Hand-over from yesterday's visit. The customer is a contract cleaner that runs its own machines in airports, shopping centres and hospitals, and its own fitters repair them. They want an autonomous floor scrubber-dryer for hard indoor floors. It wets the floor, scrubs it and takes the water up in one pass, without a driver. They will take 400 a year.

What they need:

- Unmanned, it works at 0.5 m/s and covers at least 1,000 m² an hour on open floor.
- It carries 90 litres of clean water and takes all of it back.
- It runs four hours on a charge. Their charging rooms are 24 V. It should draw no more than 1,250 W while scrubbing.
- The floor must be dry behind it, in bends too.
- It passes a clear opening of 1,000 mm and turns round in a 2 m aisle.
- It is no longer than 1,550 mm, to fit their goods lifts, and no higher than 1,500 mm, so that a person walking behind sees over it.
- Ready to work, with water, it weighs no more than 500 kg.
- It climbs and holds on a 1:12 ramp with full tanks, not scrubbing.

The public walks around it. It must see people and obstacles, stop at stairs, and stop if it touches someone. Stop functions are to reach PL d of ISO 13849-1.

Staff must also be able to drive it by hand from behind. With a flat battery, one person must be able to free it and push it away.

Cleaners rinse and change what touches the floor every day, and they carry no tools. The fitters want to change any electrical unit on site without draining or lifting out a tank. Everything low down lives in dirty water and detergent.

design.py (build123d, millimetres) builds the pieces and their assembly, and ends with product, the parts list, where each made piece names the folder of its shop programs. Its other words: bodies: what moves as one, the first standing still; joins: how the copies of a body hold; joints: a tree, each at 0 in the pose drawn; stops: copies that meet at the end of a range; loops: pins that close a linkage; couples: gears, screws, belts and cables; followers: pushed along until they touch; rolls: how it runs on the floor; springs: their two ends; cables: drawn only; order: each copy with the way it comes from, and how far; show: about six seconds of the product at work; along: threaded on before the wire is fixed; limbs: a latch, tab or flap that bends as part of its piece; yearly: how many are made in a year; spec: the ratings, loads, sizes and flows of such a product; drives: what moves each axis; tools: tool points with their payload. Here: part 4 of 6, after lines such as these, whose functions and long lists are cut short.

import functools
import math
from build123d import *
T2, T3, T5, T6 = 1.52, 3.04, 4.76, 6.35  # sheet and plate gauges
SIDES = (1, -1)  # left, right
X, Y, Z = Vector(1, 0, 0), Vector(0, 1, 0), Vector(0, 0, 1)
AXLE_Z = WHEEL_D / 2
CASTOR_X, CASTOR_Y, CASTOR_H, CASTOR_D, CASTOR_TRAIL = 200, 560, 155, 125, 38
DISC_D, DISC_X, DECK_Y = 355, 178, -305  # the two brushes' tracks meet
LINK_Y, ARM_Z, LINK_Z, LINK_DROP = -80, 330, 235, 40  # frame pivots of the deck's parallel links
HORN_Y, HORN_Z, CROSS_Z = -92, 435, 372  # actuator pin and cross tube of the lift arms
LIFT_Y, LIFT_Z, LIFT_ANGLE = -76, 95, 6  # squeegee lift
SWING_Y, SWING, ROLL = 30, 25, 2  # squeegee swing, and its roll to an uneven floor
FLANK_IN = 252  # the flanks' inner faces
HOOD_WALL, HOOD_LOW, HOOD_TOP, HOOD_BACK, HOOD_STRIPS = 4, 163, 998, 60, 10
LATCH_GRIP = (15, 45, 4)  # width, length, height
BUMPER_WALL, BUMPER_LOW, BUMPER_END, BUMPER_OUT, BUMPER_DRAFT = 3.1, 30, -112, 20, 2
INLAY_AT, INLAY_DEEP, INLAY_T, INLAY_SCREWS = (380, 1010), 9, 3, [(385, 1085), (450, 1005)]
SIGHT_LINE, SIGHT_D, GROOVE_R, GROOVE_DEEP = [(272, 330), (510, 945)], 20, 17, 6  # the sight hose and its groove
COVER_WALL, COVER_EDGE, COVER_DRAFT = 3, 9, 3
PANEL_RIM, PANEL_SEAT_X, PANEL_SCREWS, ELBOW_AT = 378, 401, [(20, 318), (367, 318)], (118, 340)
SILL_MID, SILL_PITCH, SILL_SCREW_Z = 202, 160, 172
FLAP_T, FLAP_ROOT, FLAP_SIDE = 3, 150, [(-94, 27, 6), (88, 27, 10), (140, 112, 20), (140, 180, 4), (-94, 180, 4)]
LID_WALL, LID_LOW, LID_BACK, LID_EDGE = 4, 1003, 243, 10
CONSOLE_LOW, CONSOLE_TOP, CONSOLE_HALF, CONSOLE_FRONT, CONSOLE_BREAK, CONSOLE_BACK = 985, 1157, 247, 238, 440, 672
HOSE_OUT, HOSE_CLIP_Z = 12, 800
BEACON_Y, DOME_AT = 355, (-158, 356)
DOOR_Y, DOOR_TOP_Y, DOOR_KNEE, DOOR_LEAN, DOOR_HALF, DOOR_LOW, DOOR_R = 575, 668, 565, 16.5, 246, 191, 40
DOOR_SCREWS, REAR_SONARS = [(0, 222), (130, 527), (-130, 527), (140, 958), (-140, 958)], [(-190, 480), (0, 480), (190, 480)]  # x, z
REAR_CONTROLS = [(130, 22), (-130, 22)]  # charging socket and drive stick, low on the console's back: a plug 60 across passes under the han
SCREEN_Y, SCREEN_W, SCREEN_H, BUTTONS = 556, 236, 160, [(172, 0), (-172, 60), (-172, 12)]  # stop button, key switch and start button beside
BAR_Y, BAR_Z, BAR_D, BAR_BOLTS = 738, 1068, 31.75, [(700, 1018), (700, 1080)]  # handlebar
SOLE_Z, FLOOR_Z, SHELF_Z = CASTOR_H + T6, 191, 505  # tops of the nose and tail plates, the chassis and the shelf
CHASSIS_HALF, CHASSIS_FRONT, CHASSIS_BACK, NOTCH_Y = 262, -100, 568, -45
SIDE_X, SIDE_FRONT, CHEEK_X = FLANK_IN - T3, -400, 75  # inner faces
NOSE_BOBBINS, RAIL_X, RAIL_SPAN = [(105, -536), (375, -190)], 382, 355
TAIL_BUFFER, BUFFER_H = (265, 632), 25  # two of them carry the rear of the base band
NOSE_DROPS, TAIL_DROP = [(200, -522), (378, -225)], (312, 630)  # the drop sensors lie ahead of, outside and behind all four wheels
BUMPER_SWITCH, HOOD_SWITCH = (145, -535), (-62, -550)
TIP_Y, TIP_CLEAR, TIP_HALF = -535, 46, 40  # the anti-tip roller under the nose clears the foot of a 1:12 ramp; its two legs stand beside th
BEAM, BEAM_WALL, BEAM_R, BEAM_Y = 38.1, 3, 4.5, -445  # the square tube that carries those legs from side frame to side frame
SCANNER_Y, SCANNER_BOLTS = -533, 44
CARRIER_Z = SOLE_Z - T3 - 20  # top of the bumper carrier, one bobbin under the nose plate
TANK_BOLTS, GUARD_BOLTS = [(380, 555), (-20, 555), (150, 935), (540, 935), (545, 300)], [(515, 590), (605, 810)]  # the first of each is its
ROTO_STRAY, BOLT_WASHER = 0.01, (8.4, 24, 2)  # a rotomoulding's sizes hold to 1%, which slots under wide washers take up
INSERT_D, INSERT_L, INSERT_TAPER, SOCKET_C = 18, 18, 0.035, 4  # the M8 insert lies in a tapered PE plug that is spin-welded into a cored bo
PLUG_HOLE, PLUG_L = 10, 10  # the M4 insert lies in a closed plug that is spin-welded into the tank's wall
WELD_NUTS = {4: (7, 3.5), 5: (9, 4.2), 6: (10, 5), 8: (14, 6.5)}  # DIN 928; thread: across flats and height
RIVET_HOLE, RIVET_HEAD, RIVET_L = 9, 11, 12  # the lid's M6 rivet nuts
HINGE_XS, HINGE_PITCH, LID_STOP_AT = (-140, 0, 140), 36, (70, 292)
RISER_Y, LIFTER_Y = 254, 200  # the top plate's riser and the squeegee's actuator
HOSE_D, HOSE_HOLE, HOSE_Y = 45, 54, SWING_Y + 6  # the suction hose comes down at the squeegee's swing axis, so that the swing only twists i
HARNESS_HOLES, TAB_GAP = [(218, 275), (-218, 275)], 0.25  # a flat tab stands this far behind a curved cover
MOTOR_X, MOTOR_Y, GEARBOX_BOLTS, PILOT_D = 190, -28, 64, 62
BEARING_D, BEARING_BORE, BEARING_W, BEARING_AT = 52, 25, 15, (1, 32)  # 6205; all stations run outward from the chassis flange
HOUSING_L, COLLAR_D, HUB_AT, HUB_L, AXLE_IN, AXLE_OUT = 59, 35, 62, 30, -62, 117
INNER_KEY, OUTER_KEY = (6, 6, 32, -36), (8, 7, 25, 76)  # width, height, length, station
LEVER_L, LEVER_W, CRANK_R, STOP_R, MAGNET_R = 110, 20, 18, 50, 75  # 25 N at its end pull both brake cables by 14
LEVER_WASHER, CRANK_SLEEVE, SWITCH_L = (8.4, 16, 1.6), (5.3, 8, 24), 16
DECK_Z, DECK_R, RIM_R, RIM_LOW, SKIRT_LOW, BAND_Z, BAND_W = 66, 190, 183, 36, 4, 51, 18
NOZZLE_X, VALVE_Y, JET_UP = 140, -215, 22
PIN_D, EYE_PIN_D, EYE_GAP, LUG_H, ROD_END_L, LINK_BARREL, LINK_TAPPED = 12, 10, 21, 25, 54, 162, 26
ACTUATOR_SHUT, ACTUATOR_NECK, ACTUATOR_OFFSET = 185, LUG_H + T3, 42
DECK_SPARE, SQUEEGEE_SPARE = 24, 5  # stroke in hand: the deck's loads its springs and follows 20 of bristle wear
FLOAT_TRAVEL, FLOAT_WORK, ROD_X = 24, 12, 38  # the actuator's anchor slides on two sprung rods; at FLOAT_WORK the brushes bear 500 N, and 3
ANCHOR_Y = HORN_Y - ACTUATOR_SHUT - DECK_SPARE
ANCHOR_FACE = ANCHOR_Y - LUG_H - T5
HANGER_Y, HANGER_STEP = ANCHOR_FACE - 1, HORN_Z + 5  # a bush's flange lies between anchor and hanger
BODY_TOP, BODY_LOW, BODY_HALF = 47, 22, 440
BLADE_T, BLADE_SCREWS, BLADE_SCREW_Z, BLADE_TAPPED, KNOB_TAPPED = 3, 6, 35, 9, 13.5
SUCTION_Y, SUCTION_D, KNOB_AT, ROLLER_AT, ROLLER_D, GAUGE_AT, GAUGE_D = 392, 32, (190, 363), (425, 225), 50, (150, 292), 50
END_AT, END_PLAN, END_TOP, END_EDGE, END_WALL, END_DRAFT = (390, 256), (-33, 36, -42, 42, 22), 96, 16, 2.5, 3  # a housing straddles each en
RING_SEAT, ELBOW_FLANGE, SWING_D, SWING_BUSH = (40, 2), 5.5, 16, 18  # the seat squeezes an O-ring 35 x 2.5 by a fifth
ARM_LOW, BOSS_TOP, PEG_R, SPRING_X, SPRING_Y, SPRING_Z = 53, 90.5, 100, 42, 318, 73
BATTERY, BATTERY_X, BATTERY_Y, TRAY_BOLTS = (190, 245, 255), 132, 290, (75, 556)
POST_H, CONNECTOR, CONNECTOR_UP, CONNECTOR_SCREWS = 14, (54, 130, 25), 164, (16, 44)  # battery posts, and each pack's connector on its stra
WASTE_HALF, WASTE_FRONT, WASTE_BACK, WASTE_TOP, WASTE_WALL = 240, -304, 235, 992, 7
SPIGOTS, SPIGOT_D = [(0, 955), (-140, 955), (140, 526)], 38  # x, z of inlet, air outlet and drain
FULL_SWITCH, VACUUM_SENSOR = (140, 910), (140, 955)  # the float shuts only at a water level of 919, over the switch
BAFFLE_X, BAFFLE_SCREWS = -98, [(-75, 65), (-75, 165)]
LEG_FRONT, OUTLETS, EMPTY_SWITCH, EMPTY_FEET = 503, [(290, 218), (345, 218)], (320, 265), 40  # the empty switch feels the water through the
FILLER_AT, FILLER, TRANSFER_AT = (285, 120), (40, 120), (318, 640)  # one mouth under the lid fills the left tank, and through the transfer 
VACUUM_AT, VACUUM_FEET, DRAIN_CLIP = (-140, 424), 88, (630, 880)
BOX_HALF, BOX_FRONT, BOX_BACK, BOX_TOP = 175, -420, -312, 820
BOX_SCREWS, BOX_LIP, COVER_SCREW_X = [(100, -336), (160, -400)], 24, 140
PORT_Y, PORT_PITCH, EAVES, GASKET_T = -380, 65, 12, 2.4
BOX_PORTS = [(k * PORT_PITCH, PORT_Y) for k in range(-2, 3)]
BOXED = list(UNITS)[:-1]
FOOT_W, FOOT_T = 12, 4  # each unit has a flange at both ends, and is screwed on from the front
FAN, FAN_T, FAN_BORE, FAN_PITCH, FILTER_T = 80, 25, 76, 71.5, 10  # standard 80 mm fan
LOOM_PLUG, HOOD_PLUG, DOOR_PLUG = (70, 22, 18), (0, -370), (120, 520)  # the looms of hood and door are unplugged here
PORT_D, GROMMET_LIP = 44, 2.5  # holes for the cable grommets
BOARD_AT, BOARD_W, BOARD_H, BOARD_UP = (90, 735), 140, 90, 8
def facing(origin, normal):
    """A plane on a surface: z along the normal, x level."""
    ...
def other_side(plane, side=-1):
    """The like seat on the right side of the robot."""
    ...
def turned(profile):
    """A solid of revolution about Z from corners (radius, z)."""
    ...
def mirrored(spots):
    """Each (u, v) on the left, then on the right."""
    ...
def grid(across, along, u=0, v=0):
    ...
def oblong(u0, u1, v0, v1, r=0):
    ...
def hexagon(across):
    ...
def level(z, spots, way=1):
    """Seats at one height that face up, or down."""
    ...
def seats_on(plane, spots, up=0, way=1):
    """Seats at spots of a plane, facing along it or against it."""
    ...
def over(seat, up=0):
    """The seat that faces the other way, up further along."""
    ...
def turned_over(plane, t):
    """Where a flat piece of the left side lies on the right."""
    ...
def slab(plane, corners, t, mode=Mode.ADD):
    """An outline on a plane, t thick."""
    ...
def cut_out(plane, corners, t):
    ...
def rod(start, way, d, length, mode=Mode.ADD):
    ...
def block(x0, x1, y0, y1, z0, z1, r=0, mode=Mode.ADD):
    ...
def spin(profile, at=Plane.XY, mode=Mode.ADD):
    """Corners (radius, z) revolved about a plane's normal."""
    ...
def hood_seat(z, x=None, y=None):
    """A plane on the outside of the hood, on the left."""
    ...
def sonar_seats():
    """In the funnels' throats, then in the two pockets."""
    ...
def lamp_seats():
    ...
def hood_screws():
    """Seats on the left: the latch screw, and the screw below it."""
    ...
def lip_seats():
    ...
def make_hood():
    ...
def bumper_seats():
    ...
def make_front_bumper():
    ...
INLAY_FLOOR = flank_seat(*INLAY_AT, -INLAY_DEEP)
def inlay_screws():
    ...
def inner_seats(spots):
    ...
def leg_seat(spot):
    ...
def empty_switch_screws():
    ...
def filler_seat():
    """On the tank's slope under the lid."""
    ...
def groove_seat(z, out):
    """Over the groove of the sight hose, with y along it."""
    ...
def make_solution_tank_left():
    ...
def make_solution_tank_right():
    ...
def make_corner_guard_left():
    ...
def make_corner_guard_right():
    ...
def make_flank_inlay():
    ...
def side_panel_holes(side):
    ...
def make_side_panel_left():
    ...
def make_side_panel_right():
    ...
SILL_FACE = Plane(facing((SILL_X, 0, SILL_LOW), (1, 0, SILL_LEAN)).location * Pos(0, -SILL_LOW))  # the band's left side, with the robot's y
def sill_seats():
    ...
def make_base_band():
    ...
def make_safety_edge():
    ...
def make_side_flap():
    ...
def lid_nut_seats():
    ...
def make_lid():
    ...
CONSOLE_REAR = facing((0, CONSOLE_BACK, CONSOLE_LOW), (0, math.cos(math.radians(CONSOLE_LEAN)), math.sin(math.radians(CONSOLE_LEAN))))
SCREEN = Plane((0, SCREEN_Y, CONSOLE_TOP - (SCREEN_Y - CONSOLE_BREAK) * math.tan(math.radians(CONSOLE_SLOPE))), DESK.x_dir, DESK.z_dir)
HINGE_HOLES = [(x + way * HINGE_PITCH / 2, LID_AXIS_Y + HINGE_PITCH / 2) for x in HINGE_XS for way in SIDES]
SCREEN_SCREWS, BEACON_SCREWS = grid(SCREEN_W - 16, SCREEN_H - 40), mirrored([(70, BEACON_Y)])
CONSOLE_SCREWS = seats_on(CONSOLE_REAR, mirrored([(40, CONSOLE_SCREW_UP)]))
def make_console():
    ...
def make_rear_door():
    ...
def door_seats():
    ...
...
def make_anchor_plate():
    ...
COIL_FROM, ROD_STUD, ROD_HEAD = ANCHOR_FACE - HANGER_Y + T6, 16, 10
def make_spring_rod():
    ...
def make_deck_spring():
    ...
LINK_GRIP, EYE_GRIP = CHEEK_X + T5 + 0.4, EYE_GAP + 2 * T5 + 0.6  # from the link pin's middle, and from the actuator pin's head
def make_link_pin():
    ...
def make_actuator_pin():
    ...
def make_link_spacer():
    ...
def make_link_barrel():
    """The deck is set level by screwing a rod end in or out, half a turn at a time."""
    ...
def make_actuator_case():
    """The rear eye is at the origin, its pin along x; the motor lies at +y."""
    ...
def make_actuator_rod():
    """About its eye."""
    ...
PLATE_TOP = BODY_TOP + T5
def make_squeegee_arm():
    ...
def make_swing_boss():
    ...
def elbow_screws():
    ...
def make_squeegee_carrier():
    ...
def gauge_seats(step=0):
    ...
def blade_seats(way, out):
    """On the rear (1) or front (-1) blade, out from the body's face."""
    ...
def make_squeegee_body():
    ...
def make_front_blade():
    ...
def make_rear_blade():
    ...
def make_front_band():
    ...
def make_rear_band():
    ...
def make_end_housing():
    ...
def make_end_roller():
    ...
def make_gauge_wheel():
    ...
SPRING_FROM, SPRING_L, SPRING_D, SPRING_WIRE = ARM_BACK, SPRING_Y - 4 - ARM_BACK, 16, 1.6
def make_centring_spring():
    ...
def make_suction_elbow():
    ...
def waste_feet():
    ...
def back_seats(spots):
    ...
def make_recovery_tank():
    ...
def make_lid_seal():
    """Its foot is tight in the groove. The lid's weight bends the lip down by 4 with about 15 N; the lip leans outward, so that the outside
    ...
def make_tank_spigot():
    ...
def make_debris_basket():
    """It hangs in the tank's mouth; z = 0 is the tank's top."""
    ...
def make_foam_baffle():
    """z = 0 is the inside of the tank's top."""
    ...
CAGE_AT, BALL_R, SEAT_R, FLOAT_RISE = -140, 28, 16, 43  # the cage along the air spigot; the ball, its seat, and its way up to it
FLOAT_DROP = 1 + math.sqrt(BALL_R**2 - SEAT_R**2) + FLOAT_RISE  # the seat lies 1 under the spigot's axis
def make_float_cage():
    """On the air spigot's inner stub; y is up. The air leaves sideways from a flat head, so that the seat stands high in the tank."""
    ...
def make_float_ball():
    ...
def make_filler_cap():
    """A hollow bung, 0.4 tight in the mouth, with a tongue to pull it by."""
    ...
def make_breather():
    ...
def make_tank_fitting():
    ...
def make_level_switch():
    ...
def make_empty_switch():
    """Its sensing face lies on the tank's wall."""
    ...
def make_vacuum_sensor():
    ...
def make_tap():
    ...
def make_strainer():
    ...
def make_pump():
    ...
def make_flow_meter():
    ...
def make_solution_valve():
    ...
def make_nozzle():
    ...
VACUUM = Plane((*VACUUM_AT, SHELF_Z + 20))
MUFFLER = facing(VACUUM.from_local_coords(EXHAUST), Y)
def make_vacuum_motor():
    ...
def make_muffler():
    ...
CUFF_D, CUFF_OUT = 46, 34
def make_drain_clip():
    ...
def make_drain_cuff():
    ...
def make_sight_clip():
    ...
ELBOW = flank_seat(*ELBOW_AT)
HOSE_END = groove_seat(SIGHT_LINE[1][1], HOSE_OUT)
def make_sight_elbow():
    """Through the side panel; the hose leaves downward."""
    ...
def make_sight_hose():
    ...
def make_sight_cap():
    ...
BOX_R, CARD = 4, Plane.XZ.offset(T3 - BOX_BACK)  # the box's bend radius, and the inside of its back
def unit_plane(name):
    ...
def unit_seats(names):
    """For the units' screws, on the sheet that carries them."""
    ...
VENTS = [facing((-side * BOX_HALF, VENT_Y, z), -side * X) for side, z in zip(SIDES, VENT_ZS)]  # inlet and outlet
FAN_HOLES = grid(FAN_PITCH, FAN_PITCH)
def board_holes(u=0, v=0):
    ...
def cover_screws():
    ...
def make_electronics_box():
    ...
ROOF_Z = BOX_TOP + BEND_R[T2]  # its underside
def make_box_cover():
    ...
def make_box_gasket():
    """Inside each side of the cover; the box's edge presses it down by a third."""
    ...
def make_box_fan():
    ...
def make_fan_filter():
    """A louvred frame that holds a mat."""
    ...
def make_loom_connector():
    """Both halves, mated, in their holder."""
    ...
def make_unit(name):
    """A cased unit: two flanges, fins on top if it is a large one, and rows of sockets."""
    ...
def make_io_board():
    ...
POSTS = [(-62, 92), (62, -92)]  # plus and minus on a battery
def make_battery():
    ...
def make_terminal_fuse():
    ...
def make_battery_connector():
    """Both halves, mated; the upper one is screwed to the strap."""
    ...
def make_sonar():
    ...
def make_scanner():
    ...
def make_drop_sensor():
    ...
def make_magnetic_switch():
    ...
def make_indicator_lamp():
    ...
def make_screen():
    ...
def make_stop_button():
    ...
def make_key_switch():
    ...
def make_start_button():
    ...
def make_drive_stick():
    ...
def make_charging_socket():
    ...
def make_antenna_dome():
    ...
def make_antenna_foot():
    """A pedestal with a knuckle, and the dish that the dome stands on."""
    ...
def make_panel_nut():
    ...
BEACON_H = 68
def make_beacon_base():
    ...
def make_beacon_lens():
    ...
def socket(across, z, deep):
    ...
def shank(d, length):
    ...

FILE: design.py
def make_screw(name):
    """ISO 4762, ISO 7380 or ISO 10642 by its name."""
    kind, size = name.split(" M")
    d, length = (int(number) for number in size.split("x"))
    with BuildPart() as screw:
        if kind == "ISO4762":
            r = {3: 5.5, 4: 7, 5: 8.5, 6: 10, 8: 13}[d] / 2
            spin([*shank(d, length), (d / 2, 0), (r, 0), (r, 0.9 * d), (r - 0.1 * d, d), (0, d)])
            socket({3: 2.5, 8: 6}.get(d, d - 1), d, 0.55 * d)
        elif kind == "ISO7380":
            r, high = {3: 5.7, 4: 7.6, 5: 9.5, 6: 10.5, 8: 14}[d] / 2, 0.55 * d
            spin([*shank(d, length), (d / 2, 0), (r, 0), (r, 0.35 * high), (0.5 * d, high), (0, high)])
            socket({3: 2, 4: 2.5, 5: 3, 6: 4, 8: 5}[d], high, 0.35 * d)
        else:
            spin([*shank(d, length), (d / 2, -0.62 * d), (1.12 * d, 0), (0, 0)])
            socket(4, 0, 2.5)
    return screw.part


def make_nut(d, across, high, collar=0):
    r = across / math.sqrt(3)
    with BuildPart() as nut:
        spin([(d / 2, 0), (across / 2 - 0.1, 0), (r, 0.06 * across), (r, high - 0.06 * across), (across / 2 - 0.1, high), *[(0.47 * across, high), (0.4 * across, high + collar)] * bool(collar), (d / 2, high + collar)])
        slab(Plane.XY, hexagon(across), high + collar, Mode.INTERSECT)
    return nut.part


def make_ring(bore, outside, wide):
    """A washer, a magnet, or one ring of a bearing."""
    return turned(oblong(bore / 2, outside / 2, 0, wide))


def make_clinch_nut(d):
    shank, body = {4: (2.7, 3.95), 5: (3.2, 4.35)}[d]
    return turned([(d / 2, -0.9), (shank, -0.9), (shank, 0), (body, 0), (body, 2), (d / 2, 2)])


def make_weld_nut(d):
    across, high = WELD_NUTS[d]
    with BuildPart() as nut:
        block(-across / 2, across / 2, -across / 2, across / 2, 0, high)
        Hole(d / 2)
    return nut.part


def make_rivet_nut():
    """As set: its neck has folded to a collar behind the wall."""
    r = RIVET_HOLE / 2
    return turned([(3, -RIVET_L), (r, -RIVET_L), (r, -LID_WALL - 1.6), (1.35 * r, -LID_WALL - 1.6), (1.35 * r, -LID_WALL), (r, -LID_WALL), (r, r - RIVET_HEAD / 2), (RIVET_HEAD / 2, 0), (3.6, 0), (3.6, -5), (3, -5)])


def make_insert():
    """As welded: fused with its socket all along the taper, and flush with the wall."""
    return turned([(0, -INSERT_L), (INSERT_D / 2 - INSERT_L * INSERT_TAPER, -INSERT_L), (INSERT_D / 2, 0), (4, 0), (4, 1.5 - INSERT_L), (0, 1.5 - INSERT_L)])


def make_plug_insert():
    """As welded: flush with the wall."""
    r = PLUG_HOLE / 2
    return turned([(0, -PLUG_L), (r - 1, -PLUG_L), (r, 2 - PLUG_L), (r, 0), (2, 0), (2, 1.5 - PLUG_L), (0, 1.5 - PLUG_L)])


def make_buffer(d, high, thread):
    steel = [(thread / 2, thread), (thread / 2, 0), (d / 2 - 0.3, 0), (d / 2 - 0.3, 2), (d / 2, 2)]
    return turned([(0, thread), *steel, *[(r, high - z) for r, z in reversed(steel)], (0, high - thread)])


def make_lid_stop():
    return turned([*shank(6, 12), (3, 0), (10, 0), (10, 20), (0, 20)])


def make_bush(bore, length):
    r = bore / 2
    return turned([(r, 1 - length), (r + 0.5, 1 - length), (r + 1.04, 1.8 - length), (r + 1.04, 0), (r + 4, 0), (r + 4, 1), (r + 0.3, 1), (r, 0.7)])  # 0.08 tight in its reamed seat


def make_grommet(hole, bore, t, bead=3):
    """The wall lies between z = -t and 0, and the bead snaps out behind it."""
    rim, low = hole / 2 + 3, -t - GROMMET_LIP
    return turned([(bore / 2, low), (hole / 2 - 0.5, low), (hole / 2 + bead, -t - 0.8), (hole / 2 + bead, -t), (hole / 2, -t), (hole / 2, 0), (rim, 0), (rim, GROMMET_LIP), (bore / 2, GROMMET_LIP)])


def make_o_ring(bore, cord):
    with BuildPart() as ring:
        Torus((bore + cord) / 2, cord / 2)
    return ring.part


def make_shaft_seal():
    r, out = COLLAR_D / 2, BEARING_D / 2 + 0.1
    return turned([(out - 0.6, 0), (out, 0.7), (out, 6.3), (out - 0.6, 7), (out - 2.2, 7), (out - 2.4, 2), (r + 2.1, 2), (r + 2.3, 6.6), (r + 1.6, 6.6), (r, 5), (r + 1.4, 2), (r + 1.5, 1.2), (r, 0.7), (r, 0.3), (r + 1.5, 0)])


def make_key(wide, high, long):
    with BuildPart() as key:
        with BuildSketch():
            SlotOverall(long, wide)
        extrude(amount=high)
    return key.part


def make_circlip(groove, t, band, lug):
    """DIN 471 on a shaft; DIN 472 in a bore if band and lug are negative."""
    r = groove / 2
    with BuildPart() as clip:
        spin(oblong(*sorted((r, r + band)), 0, t))
        for way in SIDES:
            spot = Vector(way * (2.2 + abs(lug) / 2), -math.sqrt((r + 0.55 * lug) ** 2 - (2.2 + abs(lug) / 2) ** 2))
            rod(spot, Z, 0.85 * abs(lug), t)
            rod(spot, Z, 2, t, Mode.SUBTRACT)
        block(-2.1, 2.1, -groove, 0, 0, t, mode=Mode.SUBTRACT)
    return clip.part


def make_e_clip(groove, outside, t):
    with BuildPart() as clip:
        spin(oblong(groove / 2, outside / 2, 0, t))
        cut_out(Plane.XY, [(0, -0.42 * groove), (outside, -0.42 * groove), (outside, 0.42 * groove), (0, 0.42 * groove)], t)
    return clip.part


def make_shoulder_screw(d, length):
    thread, reach, neck, head, high = {8: (6, 11, 2.6, 13, 5.5), 16: (12, 18, 4, 24, 10)}[d]
    with BuildPart() as screw:
        spin([*shank(thread, reach), (thread / 2, -neck), (0.39 * thread, -neck), (0.39 * thread, 0), (d / 2 - 0.015, 0), (d / 2 - 0.015, length), (head / 2, length), (head / 2, length + high - 0.6), (head / 2 - 0.6, length + high), (0, length + high)])
        socket(d / 2, length + high, 0.6 * high)
    return screw.part


def make_star_knob():
    with BuildPart() as knob:
        spin([*shank(8, 16), (4, 0), (7, 0), (7, 13), (20, 13), (20, 22), (17, 25), (0, 25)])
        with PolarLocations(22.4, 7):
            Hole(6)
    return knob.part


def make_latch_screw():
    """Its wing lies along y, folded flat; a nail lifts it at the notch."""
    wide, long, high = LATCH_GRIP
    with BuildPart() as screw:
        with BuildSketch():
            SlotOverall(long, wide, rotation=90)
        extrude(amount=high)
        chamfer(screw.faces().sort_by(Axis.Z)[-1].edges(), 1.2)
        block(-wide / 2, wide / 2, 7, 7.8, 2.5, high, mode=Mode.SUBTRACT)
        block(-4, 4, -long / 2, 3 - long / 2, 0, 1.5, mode=Mode.SUBTRACT)
        spin([*shank(6, 16), (3, 0), (0, 0)])
    return screw.part


END_NECK = END_TOP - BODY_TOP - END_WALL + 1  # it lifts the knurled head out of the end housing's well


def make_thumb_screw(length=16, neck=7.5):
    return turned([*shank(5, length), (2.5, 0), (5, 0), (5, neck), (9.6, neck), (10, neck + 0.4), (10, neck + 3.6), (9.6, neck + 4), (0, neck + 4)])


def make_rod_end():
    """Its ball is at the origin, the bore along x, the stud toward -z."""
    with BuildPart() as end:
        spin([*shank(12, ROD_END_L), (6, -21), (6.7, -14), (0, -14)])
        spin([(6, -8), (7.7, -8), (9.4, -6), (16, -6), (16, 6), (9.4, 6), (7.7, 8), (6, 8)], Plane.YZ)
    return end.part


PIVOT_D = 12  # bore in the ball (H7)
PIVOT_TH = 12  # thread
PIVOT_PITCH = 1.75  # thread pitch
PIVOT_B = 16  # ball width
PIVOT_C = 12  # eye width
PIVOT_HEAD = 32  # eye diameter
PIVOT_BALL = 22.23  # ball diameter
PIVOT_H = 54  # ball's centre to the end of the stud
PIVOT_TL = 33  # thread length


def make_pivot_body():
    with BuildPart() as body:
        with Locations(Location((0, 0, 0), (90, 0, 0))):
            Cylinder(PIVOT_HEAD / 2, PIVOT_C)
        chamfer(body.edges().filter_by(GeomType.CIRCLE), PIVOT_C * 0.1)
        with BuildSketch(Plane.XZ):  # half of the neck and stud, turned about z
            with BuildLine():
                Polyline((0, -PIVOT_BALL / 4 - PIVOT_HEAD / 4), (PIVOT_TH * 0.58, -PIVOT_BALL / 4 - PIVOT_HEAD / 4), (PIVOT_TH * 0.56, -PIVOT_HEAD / 2 - PIVOT_PITCH), (PIVOT_TH / 2, PIVOT_TL - PIVOT_H), (PIVOT_TH / 2, PIVOT_PITCH - PIVOT_H), (PIVOT_TH / 2 - PIVOT_PITCH * 0.7, -PIVOT_H), (0, -PIVOT_H), close=True)
            make_face()
        revolve(axis=Axis.Z)
        with Locations(Location((0, PIVOT_C / 2, 0), (90, 0, 0)), Location((0, -PIVOT_C / 2, 0), (90, 0, 0))):
            Cylinder(PIVOT_BALL * 0.35 + PIVOT_HEAD * 0.15, PIVOT_C * 0.1, mode=Mode.SUBTRACT)  # the race lies a little below the eye's faces
        Sphere(PIVOT_BALL / 2 + 0.03, mode=Mode.SUBTRACT)
    return body.part


def make_pivot_ball():
    with BuildPart() as ball:
        Sphere(PIVOT_BALL / 2)
        Box(PIVOT_BALL, PIVOT_B, PIVOT_BALL, mode=Mode.INTERSECT)
        with Locations(Location((0, 0, 0), (90, 0, 0))):
            Cylinder(PIVOT_D / 2, PIVOT_B, mode=Mode.SUBTRACT)
    return ball.part


def hinge_leaf(way, low, high):
    """Drawn open flat: the backs lie on z = 0 and the pin runs along x."""
    with BuildPart() as leaf:
        block(-30, 30, *sorted((way * 8.3, way * 30)), 0, 7, 2)
        block(low, high, *sorted((0, way * 11)), 0.2, 7)
        rod((low, 0, 8), X, 15.6, high - low)
        if way > 0:
            rod((high, 0, 8), X, 8, 22)
        else:
            rod((low, 0, 8), X, 8.06, high - low, Mode.SUBTRACT)
        for x, y in mirrored([(HINGE_PITCH / 2, way * HINGE_PITCH / 2)]):
            spin([(0, 0), (3.2, 0), (3.2, 3.48), (6.72, 7), (0, 7)], Plane((x, y, 0)), Mode.SUBTRACT)
    return leaf.part


def make_hinge_fixed_leaf():
    return hinge_leaf(1, -30, 7.2)


def make_hinge_moving_leaf():
    return hinge_leaf(-1, 7.4, 30)


# ---------------------------------------------------------------- where things sit
def along(seats, up):
    return [seat.offset(up) for seat in seats]


def behind(seats, deep):
    """Seats on the far face of a wall."""
    return [over(seat, -deep) for seat in seats]


def both(seats):
    return [other_side(seat, side) for seat in seats for side in SIDES]


def on_each(places, seats):
    """The seats of a piece, on each of its copies."""
    return [Plane(place.location * seat.location) for place in places for seat in seats]


def flat_pair(x, t, y=0, z=0):
    """A flat piece in side view, from x outward on the left and on the right."""
    return [Plane((start, y, z), Y, X) for start in (x, -x - t)]


AXLES = [facing((side * CHASSIS_HALF, 0, AXLE_Z), side * X) for side in SIDES]
MOTORS = level(MOTOR_Z, mirrored([(MOTOR_X, MOTOR_Y)]))
CASTORS = [Plane((side * CASTOR_X, CASTOR_Y, CASTOR_H), -Y, Z) for side in SIDES]
DISCS = [Plane((side * DISC_X, DECK_Y, 0), side * X, Z) for side in SIDES]
DECK_PIVOTS = [(DECK_Y, ARM_Z - LINK_DROP), (DECK_Y, LINK_Z - LINK_DROP)]
PIVOTS = [(LINK_Y, ARM_Z), (LINK_Y, LINK_Z), (LIFT_Y, LIFT_Z), *DECK_PIVOTS]
EYES = [(ANCHOR_Y, HORN_Z), (HORN_Y, HORN_Z), (LIFTER_Y, SHELF_Z + LUG_H)]
LINK_PINS = [facing((0, y, z), X) for y, z in PIVOTS]
EYE_PINS = [facing((EYE_GAP / 2 + T5, y, z), X) for y, z in EYES]
LINK = Plane((0, (LINK_Y + DECK_Y) / 2, LINK_Z - LINK_DROP / 2), X, (0, LINK_Y - DECK_Y, LINK_DROP))
LINK_ENDS = [LINK.offset(LINK_L / 2), over(LINK, -LINK_L / 2)]
SQUEEGEE_STROKE = round((LIFTER_Y - LIFT_Y) * math.sin(math.radians(LIFT_ANGLE)))
ACTUATORS = [Plane((0, *EYES[0]), X, Y), Plane((0, *EYES[2]), X, -Z)]
RAMS = [ACTUATORS[0].offset(ACTUATOR_SHUT + DECK_SPARE), ACTUATORS[1].offset(ACTUATOR_SHUT + SQUEEGEE_SPARE + SQUEEGEE_STROKE)]
BUSHES = [facing((side * ARM_X, y, z), side * X) for y, z in (PIVOTS[0], PIVOTS[3]) for side in SIDES]
PIVOT_NUTS = level(ARM_LOW + T5, [(0, LIFT_Y)]) + level(ARM_LOW, [(0, LIFT_Y)], -1)
SWING_BUSHES = level(BOSS_TOP, [(0, SWING_Y)]) + level(ARM_LOW, [(0, SWING_Y)], -1)
RODS = [facing((x, ANCHOR_FACE, z), -Y) for x, z in mirrored([(ROD_X, HORN_Z)])]
ROD_BUSHES = [over(seat, ANCHOR_FACE - HANGER_Y) for seat in RODS]
BRUSHES = [Plane(disc.location * Rot(0, 0, side * CLUTCH_TURN)) for disc, side in zip(DISCS, SIDES)]  # run up against their stops
BOBBINS = level(CARRIER_Z, mirrored(NOSE_BOBBINS)) + level(SHELF_Z, vacuum_feet()) + level(PLATE_TOP, [(0, SWING_Y + PEG_R)])
TAIL_BUFFERS = level(SOLE_Z, mirrored([TAIL_BUFFER]))
SHOULDER_NUTS = behind(gauge_seats() + level(PLATE_TOP, mirrored([(SPRING_X, SPRING_Y)])), T5)
TIP_NUT = over(TIP_ROLLER, -T5 - 1.6)
ROLLERS = level(BODY_TOP, mirrored([ROLLER_AT])) + gauge_seats()
END_HOUSINGS = [Plane((x, y, 0), (to_x - x, to_y - y, 0), Z) for (x, y), (to_x, to_y) in zip(mirrored([END_AT]), mirrored([ROLLER_AT]))]
BLADE_SEATS = blade_seats(-1, BLADE_T + T2) + blade_seats(1, BLADE_T + T2)
TRAYS = level(FLOOR_Z, mirrored([(BATTERY_X, BATTERY_Y)]))
BATTERIES = [Plane(tray.origin + Vector(0, way * BATTERY[1] / 2, T3)) for tray in TRAYS for way in SIDES]
PACK_FUSES = [seats_on(battery, POSTS[:1], BATTERY[2] + POST_H)[0] for battery in BATTERIES[::2]]
RAILS = [Plane((0, SILL_MID, SOLE_Z), side * X, Z) for side in SIDES]
PLUMBING = [facing((-FLANK_IN, y, z), -X) for y, z in plumbing_spots()]
DRAIN = facing((SIDE_X, *DRAIN_CLIP), -X)
CUFF = Plane(DRAIN.from_local_coords((0, 22, CUFF_OUT)))
SONARS = sonar_seats() + [facing((x, DOOR_Y, z), Y) for x, z in REAR_SONARS]
DROPS = level(SOLE_Z, mirrored([*NOSE_DROPS, TAIL_DROP]))
SWITCHES = level(SOLE_Z, mirrored([BUMPER_SWITCH])) + level(SOLE_Z - T3, [HOOD_SWITCH], -1) + seats_on(RELEASE, [(MAGNET_R, 0)], T5 - SWITCH_L, -1)
MAGNETS = level(CARRIER_Z, mirrored([BUMPER_SWITCH])) + behind([other_side(hood_seat(178, x=-HOOD_SWITCH[0]))], HOOD_WALL + 0.02) + seats_on(LEVER, [(MAGNET_R, 0)])
PANEL_PARTS = seats_on(SCREEN, BUTTONS) + level(CONSOLE_TOP, [DOME_AT]) + seats_on(CONSOLE_REAR, REAR_CONTROLS)
ADJUSTERS, CRANK = on_each([RELEASE], adjuster_seats()) + along(SHEATH_STOPS, T5), seats_on(LEVER, [(CRANK_R, 0)], T6)[0]
LOOM_PLUGS = level(ROOF_Z + T2, [HOOD_PLUG]) + level(SHELF_Z, [DOOR_PLUG])
BOARD = seats_on(CARD, [BOARD_AT], BOARD_UP - T3)[0]
LEG_FITTINGS = [leg_seat(spot) for spot in OUTLETS] + [other_side(leg_seat(OUTLETS[0]))]
WASTE_GROMMETS = back_seats([FULL_SWITCH, VACUUM_SENSOR])
LEG_GROMMETS = [facing((side * (TIP_HALF + T5), *LEG_EYE), side * X) for side in SIDES]
HOOD_PEGS = along(lip_seats(), -HOOD_WALL - TAB_GAP)
FILTERS = [VENTS[0].offset(FAN_T), VENTS[1]]
UNIT_NUTS = behind(unit_seats(BOXED), T3) + behind([seat for vent in VENTS for seat in seats_on(vent, FAN_HOLES)], T2)
HOSE_CLIP = groove_seat(HOSE_CLIP_Z, -GROOVE_DEEP)
TANK_INSERTS = [other_side(seat, side) for spots in (TANK_BOLTS + BAR_BOLTS, GUARD_BOLTS) for side in SIDES for seat in inner_seats(spots)] + waste_feet()
TANK_WASHERS = along([other_side(seat, side) for spots in (TANK_BOLTS, GUARD_BOLTS) for side in SIDES for seat in inner_seats(spots)] + waste_feet(), T3) + along(both(inner_seats(BAR_BOLTS)), 2 * T3)
SMALL_INSERTS = [other_side(seat, side) for side in SIDES for seat in inlay_screws()] + [HOSE_CLIP, *empty_switch_screws()]
CLINCH_NUTS = level(SHELF_Z + T3, mirrored(BOX_SCREWS)) + [facing((x, BOX_FRONT + T2 + T3, z), Y) for x, z in cover_screws()] + level(WASTE_TOP - WASTE_WALL - T2, BAFFLE_SCREWS, -1)
HUB_WASHERS = along(DISCS, SHAFT_END - 5)
COVER_WASHERS = both(hood_screws()[1:]) + both(side_panel_holes(1)[0][1]) + along(TAIL_BUFFERS, BUFFER_H + COVER_WALL)
LATCHES = along(both(hood_screws()[:1]), 0.05)
SILL_SEATS = [[other_side(seat, side) for side in SIDES for seat in seats] for seats in (sill_seats()[:2], sill_seats()[2:])]
GROMMETS = level(SHELF_Z + T3, BOX_PORTS) + level(SHELF_Z, HARNESS_HOLES)
LOCK_NUTS = behind(on_each(DISCS, skirt_seats(RIM_R)), 0.05) + level(DECK_Z, valve_screws(), -1)
PLUMBING_SCREWS = [facing((-FLANK_IN, y, z), -X) for y, z in plumbing_screws()]

NUT_CARRIERS = [  # a copy, and the thread and seats of its weld nuts
    ("Chassis-1", 5, behind(door_seats()[:1], 2 * T5)),
    ("Chassis-1", 6, behind(level(FLOOR_Z, tray_bolts()), T5)),
    ("Shelf-1", 5, behind(door_seats()[1:3], T5 + T3)),
    ("Shelf-1", 4, behind(unit_seats(["Fuse block"]), T3)),
    ("Tail plate-1", 8, level(SOLE_Z, castor_bolts())),
    ("Side frame-2", 5, behind(PLUMBING_SCREWS, T3)),
    ("Top plate-1", 5, behind(door_seats()[3:], T5 + T3) + behind(CONSOLE_SCREWS, COVER_WALL + T3)),
    ("Top plate-1", 6, behind(level(CONSOLE_TOP, HINGE_HOLES + mirrored([LID_STOP_AT])), COVER_WALL + T3)),
    ("Bumper carrier-1", 5, behind(bumper_seats(), BUMPER_WALL + TAB_GAP + T3)),
    *[(f"Hood pad-{k}", 6, [other_side(seat, side) for seat in seats_on(PAD, pad_holes(), 0, -1)]) for k, side in enumerate(SIDES, 1)],
    *[(f"Sill rail-{k}", 5, behind([other_side(seat, side) for seat in sill_seats()], COVER_WALL + T3) + level(SOLE_Z + T3, [rail_bolts(end)[k - 1] for end in SIDES])) for k, side in enumerate(SIDES, 1)],
    *[(f"Battery tray-{k}", 4, behind(on_each([tray], strap_seats()), T2 + T3)) for k, tray in enumerate(TRAYS, 1)],
    *[(f"Battery strap-{k}", 4, behind(on_each([tray], connector_screws()), T2)) for k, tray in enumerate(TRAYS, 1)],
]
NUTS = {d: [(carrier, seat) for carrier, size, seats in NUT_CARRIERS if size == d for seat in seats] for d in WELD_NUTS}

SCREWS = {  # name: standard, finish, seats; all that have no lock nut go in with a locking patch
    "Gearbox screw": ("ISO4762 M8x30", "zinc steel", [seat for axle in AXLES for seat in seats_on(axle, grid(GEARBOX_BOLTS, GEARBOX_BOLTS), 10)]),
    "Crank screw": ("ISO4762 M5x30", "zinc steel", [CRANK.offset(CRANK_SLEEVE[2])]),
    "Stop screw": ("ISO4762 M5x8", "zinc steel", seats_on(RELEASE, lever_stops(), T5)),
    "Castor screw": ("ISO7380 M8x16", "zinc steel", level(CASTOR_H - 3, castor_bolts(), -1)),
    "Brush motor screw": ("ISO7380 M8x20", "stainless steel", level(DECK_Z, [(x, y + DECK_Y) for x, y in brush_bolts()], -1)),
    "Hub screw": ("ISO7380 M8x20", "stainless steel", behind(HUB_WASHERS, 0)),
    "Skirt screw": ("ISO7380 M5x16", "stainless steel", on_each(DISCS, skirt_seats(RIM_R + T3 + BLADE_T + T2))),
    "Valve screw": ("ISO4762 M5x16", "stainless steel", level(DECK_TOP + 4, valve_screws())),
    "Empty switch screw": ("ISO7380 M4x10", "stainless steel", along(SMALL_INSERTS[5:], FOOT_T)),
    "Elbow screw": ("ISO4762 M4x10", "stainless steel", level(PLATE_TOP + ELBOW_FLANGE, elbow_screws())),
    "Peg screw": ("ISO7380 M6x10", "stainless steel", behind(BOBBINS[-1:], T5)),
    "Bobbin screw": ("ISO7380 M6x8", "zinc steel", behind(BOBBINS[:7], T3) + along(BOBBINS[:4], 20 + T3) + along(BOBBINS[4:7], 20 + 3)),
    "Buffer screw": ("ISO7380 M6x10", "stainless steel", along(COVER_WASHERS[6:], 1.6)),
    "Tail bobbin screw": ("ISO7380 M6x12", "zinc steel", behind(TAIL_BUFFERS, T6)),
    "Rail screw": ("ISO4762 M5x16", "zinc steel", level(SOLE_Z - T3, rail_bolts(-1), -1) + level(CASTOR_H, rail_bolts(1), -1)),
    "Tray screw": ("ISO4762 M6x14", "zinc steel", level(FLOOR_Z + T3, tray_bolts())),
    "Strap screw": ("ISO7380 M4x8", "zinc steel", on_each(TRAYS, strap_seats())),
    "Connector screw": ("ISO4762 M4x25", "zinc steel", along(on_each(TRAYS, connector_screws()), CONNECTOR[2] - 5)),
    "Tank screw": ("ISO7380 M8x16", "zinc steel", along(TANK_WASHERS[:18], BOLT_WASHER[2])),
    "Handlebar screw": ("ISO7380 M8x20", "zinc steel", along(TANK_WASHERS[18:], BOLT_WASHER[2])),
    "Baffle screw": ("ISO7380 M5x14", "stainless steel", level(WASTE_TOP + 2, BAFFLE_SCREWS)),
    "Plumbing screw": ("ISO4762 M5x12", "stainless steel", along(PLUMBING_SCREWS, 4)),
    "Drain clip screw": ("ISO4762 M3x6", "stainless steel", [DRAIN.offset(2.5)]),
    "Sight clip screw": ("ISO7380 M4x10", "blackened steel", [HOSE_CLIP.offset(3.6)]),
    "Inlay screw": ("ISO7380 M4x10", "blackened steel", along(SMALL_INSERTS[:4], INLAY_T)),
    "Unit screw": ("ISO7380 M4x10", "zinc steel", along(unit_seats(BOXED), FOOT_T)),
    "Fuse block screw": ("ISO7380 M4x12", "zinc steel", along(unit_seats(["Fuse block"]), FOOT_T)),
    "Fan screw": ("ISO4762 M4x40", "zinc steel", seats_on(FILTERS[0], FAN_HOLES, FILTER_T)),
    "Filter screw": ("ISO4762 M4x16", "zinc steel", seats_on(FILTERS[1], FAN_HOLES, FILTER_T)),
    "Board screw": ("ISO7380 M3x6", "zinc steel", seats_on(BOARD, board_holes(), 1.6)),
    "Box screw": ("ISO7380 M5x10", "zinc steel", behind(CLINCH_NUTS[:4], 2 * T3) + behind(CLINCH_NUTS[4:8], T3 + T2)),
    "Scanner screw": ("ISO7380 M4x10", "zinc steel", level(SOLE_Z - T3, grid(SCANNER_BOLTS, SCANNER_BOLTS - 12, 0, SCANNER_Y), -1)),
    "Hood screw": ("ISO7380 M6x16", "stainless steel", along(COVER_WASHERS[:2], 1.6)),
    "Bumper screw": ("ISO7380 M5x12", "stainless steel", bumper_seats()),
    "Panel screw": ("ISO4762 M6x16", "blackened steel", along(COVER_WASHERS[2:6], 1.6)),
    "Flap screw": ("ISO7380 M5x14", "stainless steel", along(SILL_SEATS[0], FLAP_T)),
    "Sill screw": ("ISO7380 M5x12", "stainless steel", SILL_SEATS[1]),
    "Screen screw": ("ISO7380 M4x10", "zinc steel", seats_on(SCREEN, SCREEN_SCREWS, -COVER_WALL, -1)),
    "Beacon screw": ("ISO7380 M5x12", "zinc steel", level(CONSOLE_TOP - COVER_WALL, BEACON_SCREWS, -1)),

    "Console screw": ("ISO7380 M5x12", "blackened steel", CONSOLE_SCREWS),
    "Hinge screw": ("ISO10642 M6x20", "blackened steel", along(lid_nut_seats() + level(CONSOLE_TOP, HINGE_HOLES), 7)),
}


def at(seats, piece):
    return [seat.location * piece for seat in seats]


def weld_nuts(d):
    return at([seat for _, seat in NUTS[d]], make_weld_nut(d))


def screws(name):
    return at(SCREWS[name][2], make_screw(SCREWS[name][0]))


if __name__ == "__main__":
    assembly = Compound(children=[
        make_hood(),  # Hood-1
        make_front_bumper(),  # Front bumper-1
        make_base_band(),  # Base band-1
        make_safety_edge(),  # Safety edge-1
        make_solution_tank_left(),  # Solution tank left-1
        make_solution_tank_right(),  # Solution tank right-1
        make_corner_guard_left(),  # Corner guard left-1
        make_corner_guard_right(),  # Corner guard right-1
        *at([INLAY_FLOOR, turned_over(INLAY_FLOOR, INLAY_T)], make_flank_inlay()),  # Flank inlay
        make_side_panel_left(),  # Side panel left-1
        make_side_panel_right(),  # Side panel right-1
        *at([SILL_FACE, turned_over(SILL_FACE, FLAP_T)], make_side_flap()),  # Side flap
        make_lid(),  # Lid-1
        make_console(),  # Console-1
        make_rear_door(),  # Rear door-1
        make_chassis(),  # Chassis-1
        *at(flat_pair(SIDE_X, T3), make_side_frame()),  # Side frame
        make_shelf(),  # Shelf-1
        make_nose_plate(),  # Nose plate-1
        facing((0, BEAM_Y, SOLE_Z + BEAM / 2), X).location * make_nose_beam(),  # Nose beam-1
        *at(flat_pair(TIP_HALF, T5), make_roller_leg()),  # Roller leg
        TIP_ROLLER.location * make_tip_roller(),  # Tip roller-1
        TIP_ROLLER.offset(-T5).location * make_shoulder_screw(8, TIP_SHOULDER),  # Tip screw-1
        over(TIP_ROLLER, -T5).location * make_ring(6.4, 12, 1.6),  # Tip washer-1
        *at(LEG_GROMMETS, make_grommet(EYE_D, EYE_D - 4, T5, 1)),  # Loom grommet
        *at(HOOD_PEGS, make_hood_peg()),  # Hood peg
        Pos(0, 0, CASTOR_H) * make_tail_plate(),  # Tail plate-1
        make_top_plate(),  # Top plate-1
        *at(flat_pair(CHEEK_X, T5), make_link_cheek()),  # Link cheek
        Plane.XZ.offset(-HANGER_Y).location * make_hanger(),  # Hanger-1
        *at(flat_pair(EYE_GAP / 2, T5, LIFTER_Y, SHELF_Z) + [Plane(seat.origin, -Z, X) for seat in flat_pair(EYE_GAP / 2, T5, ANCHOR_Y - LUG_H, HORN_Z)], make_actuator_lug()),  # Actuator lug
        *at([PAD, turned_over(PAD, T5)], make_hood_pad()),  # Hood pad
        *at([stay_plane(side) for side in SIDES], make_hood_stay()),  # Hood stay
        *at(both([facing((FLANK_IN, y, z), X) for y, z in PANEL_SCREWS]), make_panel_post()),  # Panel post
        *at(RAILS, make_sill_rail()),  # Sill rail
        make_bumper_carrier(),  # Bumper carrier-1
        facing((0, BAR_Y, BAR_Z), X).location * make_handlebar(),  # Handlebar-1
        *at(flat_pair(SIDE_X - T3, T3), make_handlebar_plate()),  # Handlebar plate
        *at(TRAYS, make_battery_tray()),  # Battery tray
        *at(TRAYS, make_battery_strap()),  # Battery strap
        *at(BATTERIES, make_battery()),  # Battery
        *at(PACK_FUSES, make_terminal_fuse()),  # Terminal fuse
        *at(on_each(TRAYS, [connector_seat()]), make_battery_connector()),  # Battery connector
        *at(AXLES, make_bearing_housing()),  # Bearing housing
        *at(AXLES, make_axle()),  # Axle
        *at([axle.offset(z) for axle in AXLES for z in BEARING_AT], make_ring(BEARING_BORE, 33.6, BEARING_W)),  # Bearing inner ring
        *at([axle.offset(z) for axle in AXLES for z in BEARING_AT], make_ring(33.8, BEARING_D, BEARING_W)),  # Bearing outer ring
        *at(along(AXLES, BEARING_AT[0] + BEARING_W), make_bearing_spacer()),  # Bearing spacer
        *at(along(AXLES, CLIP_AT), make_circlip(55, 2, -4.2, -6.7)),  # Bore circlip
        *at(along(AXLES, BEARING_AT[0] - 1.2), make_circlip(23.9, 1.2, 2.8, 4.4)),  # Shaft circlip
        *at(along(AXLES, HOUSING_L - 8), make_shaft_seal()),  # Shaft seal
        *at(on_each(AXLES, [key_seat(INNER_KEY, 20)]), make_key(*INNER_KEY[:3])),  # Gearbox key
        *at(on_each(AXLES, [key_seat(OUTER_KEY, BEARING_BORE)]), make_key(*OUTER_KEY[:3])),  # Wheel key
        *at(AXLES, make_wheel_hub()),  # Wheel hub
        *at(AXLES, make_tyre()),  # Tyre
        *at(along(AXLES, HUB_AT + HUB_L), make_ring(17, 45, 6)),  # Wheel washer
        *at(along(AXLES, HUB_AT + HUB_L + 6), make_nut(16, 24, 10.5, 5.5)),  # Wheel nut
        AXLES[0].location * make_drive_gearbox_left(),  # Drive gearbox left-1
        AXLES[1].location * make_drive_gearbox_right(),  # Drive gearbox right-1
        *at(AXLES, make_drive_output()),  # Drive output
        *at(MOTORS, make_drive_motor()),  # Drive motor
        *at(along(MOTORS, MOTOR_L), make_drive_brake()),  # Drive brake
        *at(along(MOTORS, MOTOR_L + BRAKE_L), make_drive_encoder()),  # Drive encoder
        RELEASE.location * make_release_bracket(),  # Release bracket-1
        LEVER.location * make_release_lever(),  # Release lever-1
        RELEASE.offset(T5).location * make_shoulder_screw(8, 10),  # Lever screw-1
        *at([LEVER.offset(-LEVER_WASHER[2] - 0.1), LEVER.offset(T6 + 0.1)], make_ring(*LEVER_WASHER)),  # Lever washer
        CRANK.location * make_ring(*CRANK_SLEEVE),  # Crank sleeve-1
        *at(SHEATH_STOPS, make_sheath_stop()),  # Sheath stop
        *at(ADJUSTERS, make_cable_adjuster()),  # Cable adjuster
        *at(CASTORS, make_castor_plate()),  # Castor plate
        *at(CASTORS, make_castor_fork()),  # Castor fork
        *at(CASTORS, make_castor_wheel()),  # Castor wheel
        Pos(0, DECK_Y, DECK_Z) * make_deck_plate(),  # Deck plate-1
        *at(flat_pair(CHEEK_X, T5, DECK_Y, DECK_TOP), make_deck_tower()),  # Deck tower
        *at(DISCS, make_deck_rim()),  # Deck rim
        *at(DISCS, make_deck_skirt()),  # Deck skirt
        *at(DISCS, make_skirt_band()),  # Skirt band
        *at(LOCK_NUTS, make_nut(5, 8, 4.7, 1.5)),  # Deck nut
        *at(along(DISCS, DECK_TOP), make_brush_gearmotor()),  # Brush gearmotor
        *at(DISCS, make_brush_shaft()),  # Brush shaft
        *at(on_each(DISCS, [key_seat(BRUSH_KEY, 20)]), make_key(*BRUSH_KEY[:3])),  # Brush key
        *at(DISCS, make_brush_hub()),  # Brush hub
        *at(HUB_WASHERS, make_ring(8.4, 23, 4)),  # Hub washer
        *at(MAGNETS, make_ring(0, 12, 4)),  # Magnet
        *at(BRUSHES, make_brush_back()),  # Brush back
        *at(BRUSHES, make_brush_ring()),  # Brush ring
        *at(DISCS, make_bristles()),  # Bristles
        *at(flat_pair(ARM_X - T6, T6, LINK_Y, ARM_Z), make_lift_arm()),  # Lift arm
        facing((0, LINK_Y, CROSS_Z), X).location * make_cross_tube(),  # Cross tube-1
        *at(flat_pair(EYE_GAP / 2, T5, LINK_Y, CROSS_Z), make_lift_horn()),  # Lift horn
        (Plane.XZ.offset(LUG_H - ANCHOR_Y).location * Pos(0, HORN_Z)) * make_anchor_plate(),  # Anchor plate-1
        *at(RODS, make_spring_rod()),  # Spring rod
        *at(along(RODS, COIL_FROM), make_deck_spring()),  # Deck spring
        *at(behind(RODS, T5), make_nut(8, 13, 6, 2)),  # Rod nut
        *at(ROD_BUSHES, make_bush(PIN_D, 7)),  # Rod bush
        *at(BUSHES, make_bush(PIN_D, 9)),  # Bush
        *at(SWING_BUSHES, make_bush(SWING_D, 12)),  # Swing bush
        *at(LINK_PINS, make_link_pin()),  # Link pin
        *at([pin.offset(z) for pin in LINK_PINS for z in (LINK_GRIP + 0.025, -LINK_GRIP - 1.125)], make_e_clip(9, 18.5, 1.1)),  # Link clip
        *at(EYE_PINS, make_actuator_pin()),  # Actuator pin
        *at(along(EYE_PINS, -EYE_GRIP - 1.025), make_e_clip(8, 16, 1)),  # Actuator clip
        *at([facing((side * 8.3, y, z), side * X) for y, z in (PIVOTS[1], PIVOTS[4], PIVOTS[2]) for side in SIDES], make_link_spacer()),  # Link spacer
        LINK.location * make_link_barrel(),  # Link barrel-1
        *at(LINK_ENDS, make_rod_end()),  # Rod end
        *at(along(LINK_ENDS, (LINK_BARREL - LINK_L) / 2), make_nut(12, 18, 6)),  # Rod end nut
        *at(ACTUATORS, make_actuator_case()),  # Actuator case
        *at(RAMS, make_actuator_rod()),  # Actuator rod
        make_squeegee_arm(),  # Squeegee arm-1
        Location((0, LIFT_Y, LIFT_Z), (0, 0, 90)) * make_pivot_body(),  # Pivot eye-1
        Location((0, LIFT_Y, LIFT_Z), (0, 0, 90)) * make_pivot_ball(),  # Pivot ball-1
        *at(PIVOT_NUTS, make_nut(12, 18, 6)),  # Tilt nut
        Pos(0, SWING_Y, ARM_LOW) * make_swing_boss(),  # Swing boss-1
        Pos(0, SWING_Y, PLATE_TOP) * make_shoulder_screw(SWING_D, 40),  # Swing screw-1
        level(BODY_TOP, [(0, SWING_Y)], -1)[0].location * make_nut(12, 19, 8, 4),  # Swing nut-1
        make_squeegee_carrier(),  # Squeegee carrier-1
        make_squeegee_body(),  # Squeegee body-1
        Pos(0, SUCTION_Y, BODY_TOP - RING_SEAT[1] / 2) * make_o_ring(35, 2.5),  # Suction ring-1
        make_front_blade(),  # Front blade-1
        make_rear_blade(),  # Rear blade-1
        make_front_band(),  # Front band-1
        make_rear_band(),  # Rear band-1
        *at(END_HOUSINGS, make_end_housing()),  # End housing
        *at(ROLLERS[:2], make_end_roller()),  # End roller
        *at(ROLLERS[2:], make_gauge_wheel()),  # Gauge wheel
        *at(ROLLERS, make_shoulder_screw(8, 16)),  # Roller screw
        *at(level(PLATE_TOP, mirrored([(SPRING_X, SPRING_Y)])), make_shoulder_screw(8, 30)),  # Spring post
        *at([*SHOULDER_NUTS, TIP_NUT, over(RELEASE)], make_nut(6, 10, 4, 2)),  # Shoulder screw nut
        *at([facing((side * SPRING_X, SPRING_FROM, SPRING_Z), Y) for side in SIDES], make_centring_spring()),  # Centring spring
        *at(level(PLATE_TOP, mirrored([KNOB_AT])), make_star_knob()),  # Star knob
        Pos(0, SUCTION_Y, PLATE_TOP) * make_suction_elbow(),  # Suction elbow-1
        *at(BOBBINS, make_buffer(20, 20, 6)),  # Bobbin
        *at(TAIL_BUFFERS, make_buffer(20, BUFFER_H, 6)),  # Tail buffer
        make_recovery_tank(),  # Recovery tank-1
        Pos(0, 0, WASTE_TOP) * make_lid_seal(),  # Lid seal-1
        *at(back_seats(SPIGOTS) + both(inner_seats([TRANSFER_AT])), make_tank_spigot()),  # Tank spigot
        Pos(0, 0, WASTE_TOP) * make_debris_basket(),  # Debris basket-1
        Pos(0, 0, WASTE_TOP - WASTE_WALL) * make_foam_baffle(),  # Foam baffle-1
        *at(level(WASTE_TOP, BAFFLE_SCREWS), make_ring(5, 14, 2)),  # Sealing washer
        back_seats(SPIGOTS)[1].location * make_float_cage(),  # Float cage-1
        (back_seats(SPIGOTS)[1].location * Pos(0, -FLOAT_DROP, CAGE_AT)) * make_float_ball(),  # Float ball-1
        filler_seat().location * make_filler_cap(),  # Filler cap-1
        other_side(filler_seat()).location * make_breather(),  # Breather-1
        *at(LEG_FITTINGS, make_tank_fitting()),  # Tank fitting
        leg_seat(EMPTY_SWITCH).location * make_empty_switch(),  # Empty switch-1
        *at(WASTE_GROMMETS, make_grommet(16, 12, WASTE_WALL, 0.8)),  # Sensor grommet
        WASTE_GROMMETS[1].offset(GROMMET_LIP).location * make_vacuum_sensor(),  # Vacuum sensor-1
        WASTE_GROMMETS[0].offset(GROMMET_LIP).location * make_level_switch(),  # Level switch-1
        PLUMBING[0].location * make_tap(),  # Tap-1
        PLUMBING[1].location * make_strainer(),  # Strainer-1
        PLUMBING[2].location * make_pump(),  # Pump-1
        PLUMBING[3].location * make_flow_meter(),  # Flow meter-1
        Pos(0, VALVE_Y, DECK_TOP) * make_solution_valve(),  # Solution valve-1
        *at([Plane((side * NOZZLE_X, VALVE_Y, DECK_TOP), side * X, Z) for side in SIDES], make_nozzle()),  # Nozzle
        VACUUM.location * make_vacuum_motor(),  # Vacuum motor-1
        MUFFLER.location * make_muffler(),  # Muffler-1
        DRAIN.location * make_drain_clip(),  # Drain clip-1
        CUFF.location * make_drain_cuff(),  # Drain cuff-1
        ELBOW.location * make_sight_elbow(),  # Sight elbow-1
        make_sight_hose(),  # Sight hose-1
        HOSE_CLIP.offset(1.1).location * make_sight_clip(),  # Sight clip-1
        facing(HOSE_END.origin, HOSE_END.y_dir).location * make_sight_cap(),  # Sight cap-1
        make_electronics_box(),  # Electronics box-1
        make_box_cover(),  # Box cover-1
        *at(flat_pair(BOX_HALF - T2 - GASKET_T, GASKET_T), make_box_gasket()),  # Box gasket
        VENTS[0].location * make_box_fan(),  # Box fan-1
        *at(FILTERS, make_fan_filter()),  # Fan filter
        *at(LOOM_PLUGS, make_loom_connector()),  # Loom connector
        *at(GROMMETS, make_grommet(PORT_D, PORT_D - 5, T3)),  # Cable grommet
        Pos(0, HOSE_Y, SHELF_Z) * make_grommet(HOSE_HOLE, HOSE_D + 2, T3),  # Hose grommet-1
        unit_plane("Computer").location * make_unit("Computer"),  # Computer-1
        unit_plane("Traction controller").location * make_unit("Traction controller"),  # Traction controller-1
        unit_plane("Cleaning controller").location * make_unit("Cleaning controller"),  # Cleaning controller-1
        unit_plane("Contactor").location * make_unit("Contactor"),  # Contactor-1
        unit_plane("Safety relay").location * make_unit("Safety relay"),  # Safety relay-1
        unit_plane("Fuse block").location * make_unit("Fuse block"),  # Fuse block-1
        unit_plane("DC converter").location * make_unit("DC converter"),  # DC converter-1
        BOARD.location * make_io_board(),  # IO board-1
        *at(seats_on(BOARD, board_holes(), -BOARD_UP), make_ring(3, 4.2, BOARD_UP)),  # Standoff
        *at(SONARS, make_sonar()),  # Sonar
        Pos(0, SCANNER_Y, SOLE_Z) * make_scanner(),  # Scanner-1
        *at(DROPS, make_drop_sensor()),  # Drop sensor
        *at(behind(DROPS[:4], T3) + behind(DROPS[4:], T6) + behind([ELBOW], COVER_WALL + 0.02), make_nut(16, 24, 8)),  # Thin nut M16
        *at(SWITCHES[:2], make_magnetic_switch()),  # Bumper switch
        SWITCHES[2].location * make_magnetic_switch(),  # Hood switch-1
        SWITCHES[3].location * make_magnetic_switch(),  # Release switch-1
        *at([*behind(SWITCHES[:3], T3), SWITCHES[3].offset(T5 - SWITCH_L)], make_nut(12, 18, 6)),  # Switch nut
        *at(lamp_seats(), make_indicator_lamp()),  # Indicator lamp
        SCREEN.location * make_screen(),  # Screen-1
        PANEL_PARTS[0].location * make_stop_button(),  # Stop button-1
        PANEL_PARTS[1].location * make_key_switch(),  # Key switch-1
        PANEL_PARTS[2].location * make_start_button(),  # Start button-1
        PANEL_PARTS[3].location * make_antenna_foot(),  # Antenna foot-1
        PANEL_PARTS[3].location * make_antenna_dome(),  # Antenna dome-1
        PANEL_PARTS[4].location * make_charging_socket(),  # Charging socket-1
        PANEL_PARTS[5].location * make_drive_stick(),  # Drive stick-1
        *at(behind(PANEL_PARTS, COVER_WALL), make_panel_nut()),  # Panel nut
        Pos(0, BEACON_Y, CONSOLE_TOP) * make_beacon_base(),  # Beacon base-1
        Pos(0, BEACON_Y, CONSOLE_TOP + BEACON_H) * make_beacon_lens(),  # Beacon lens-1
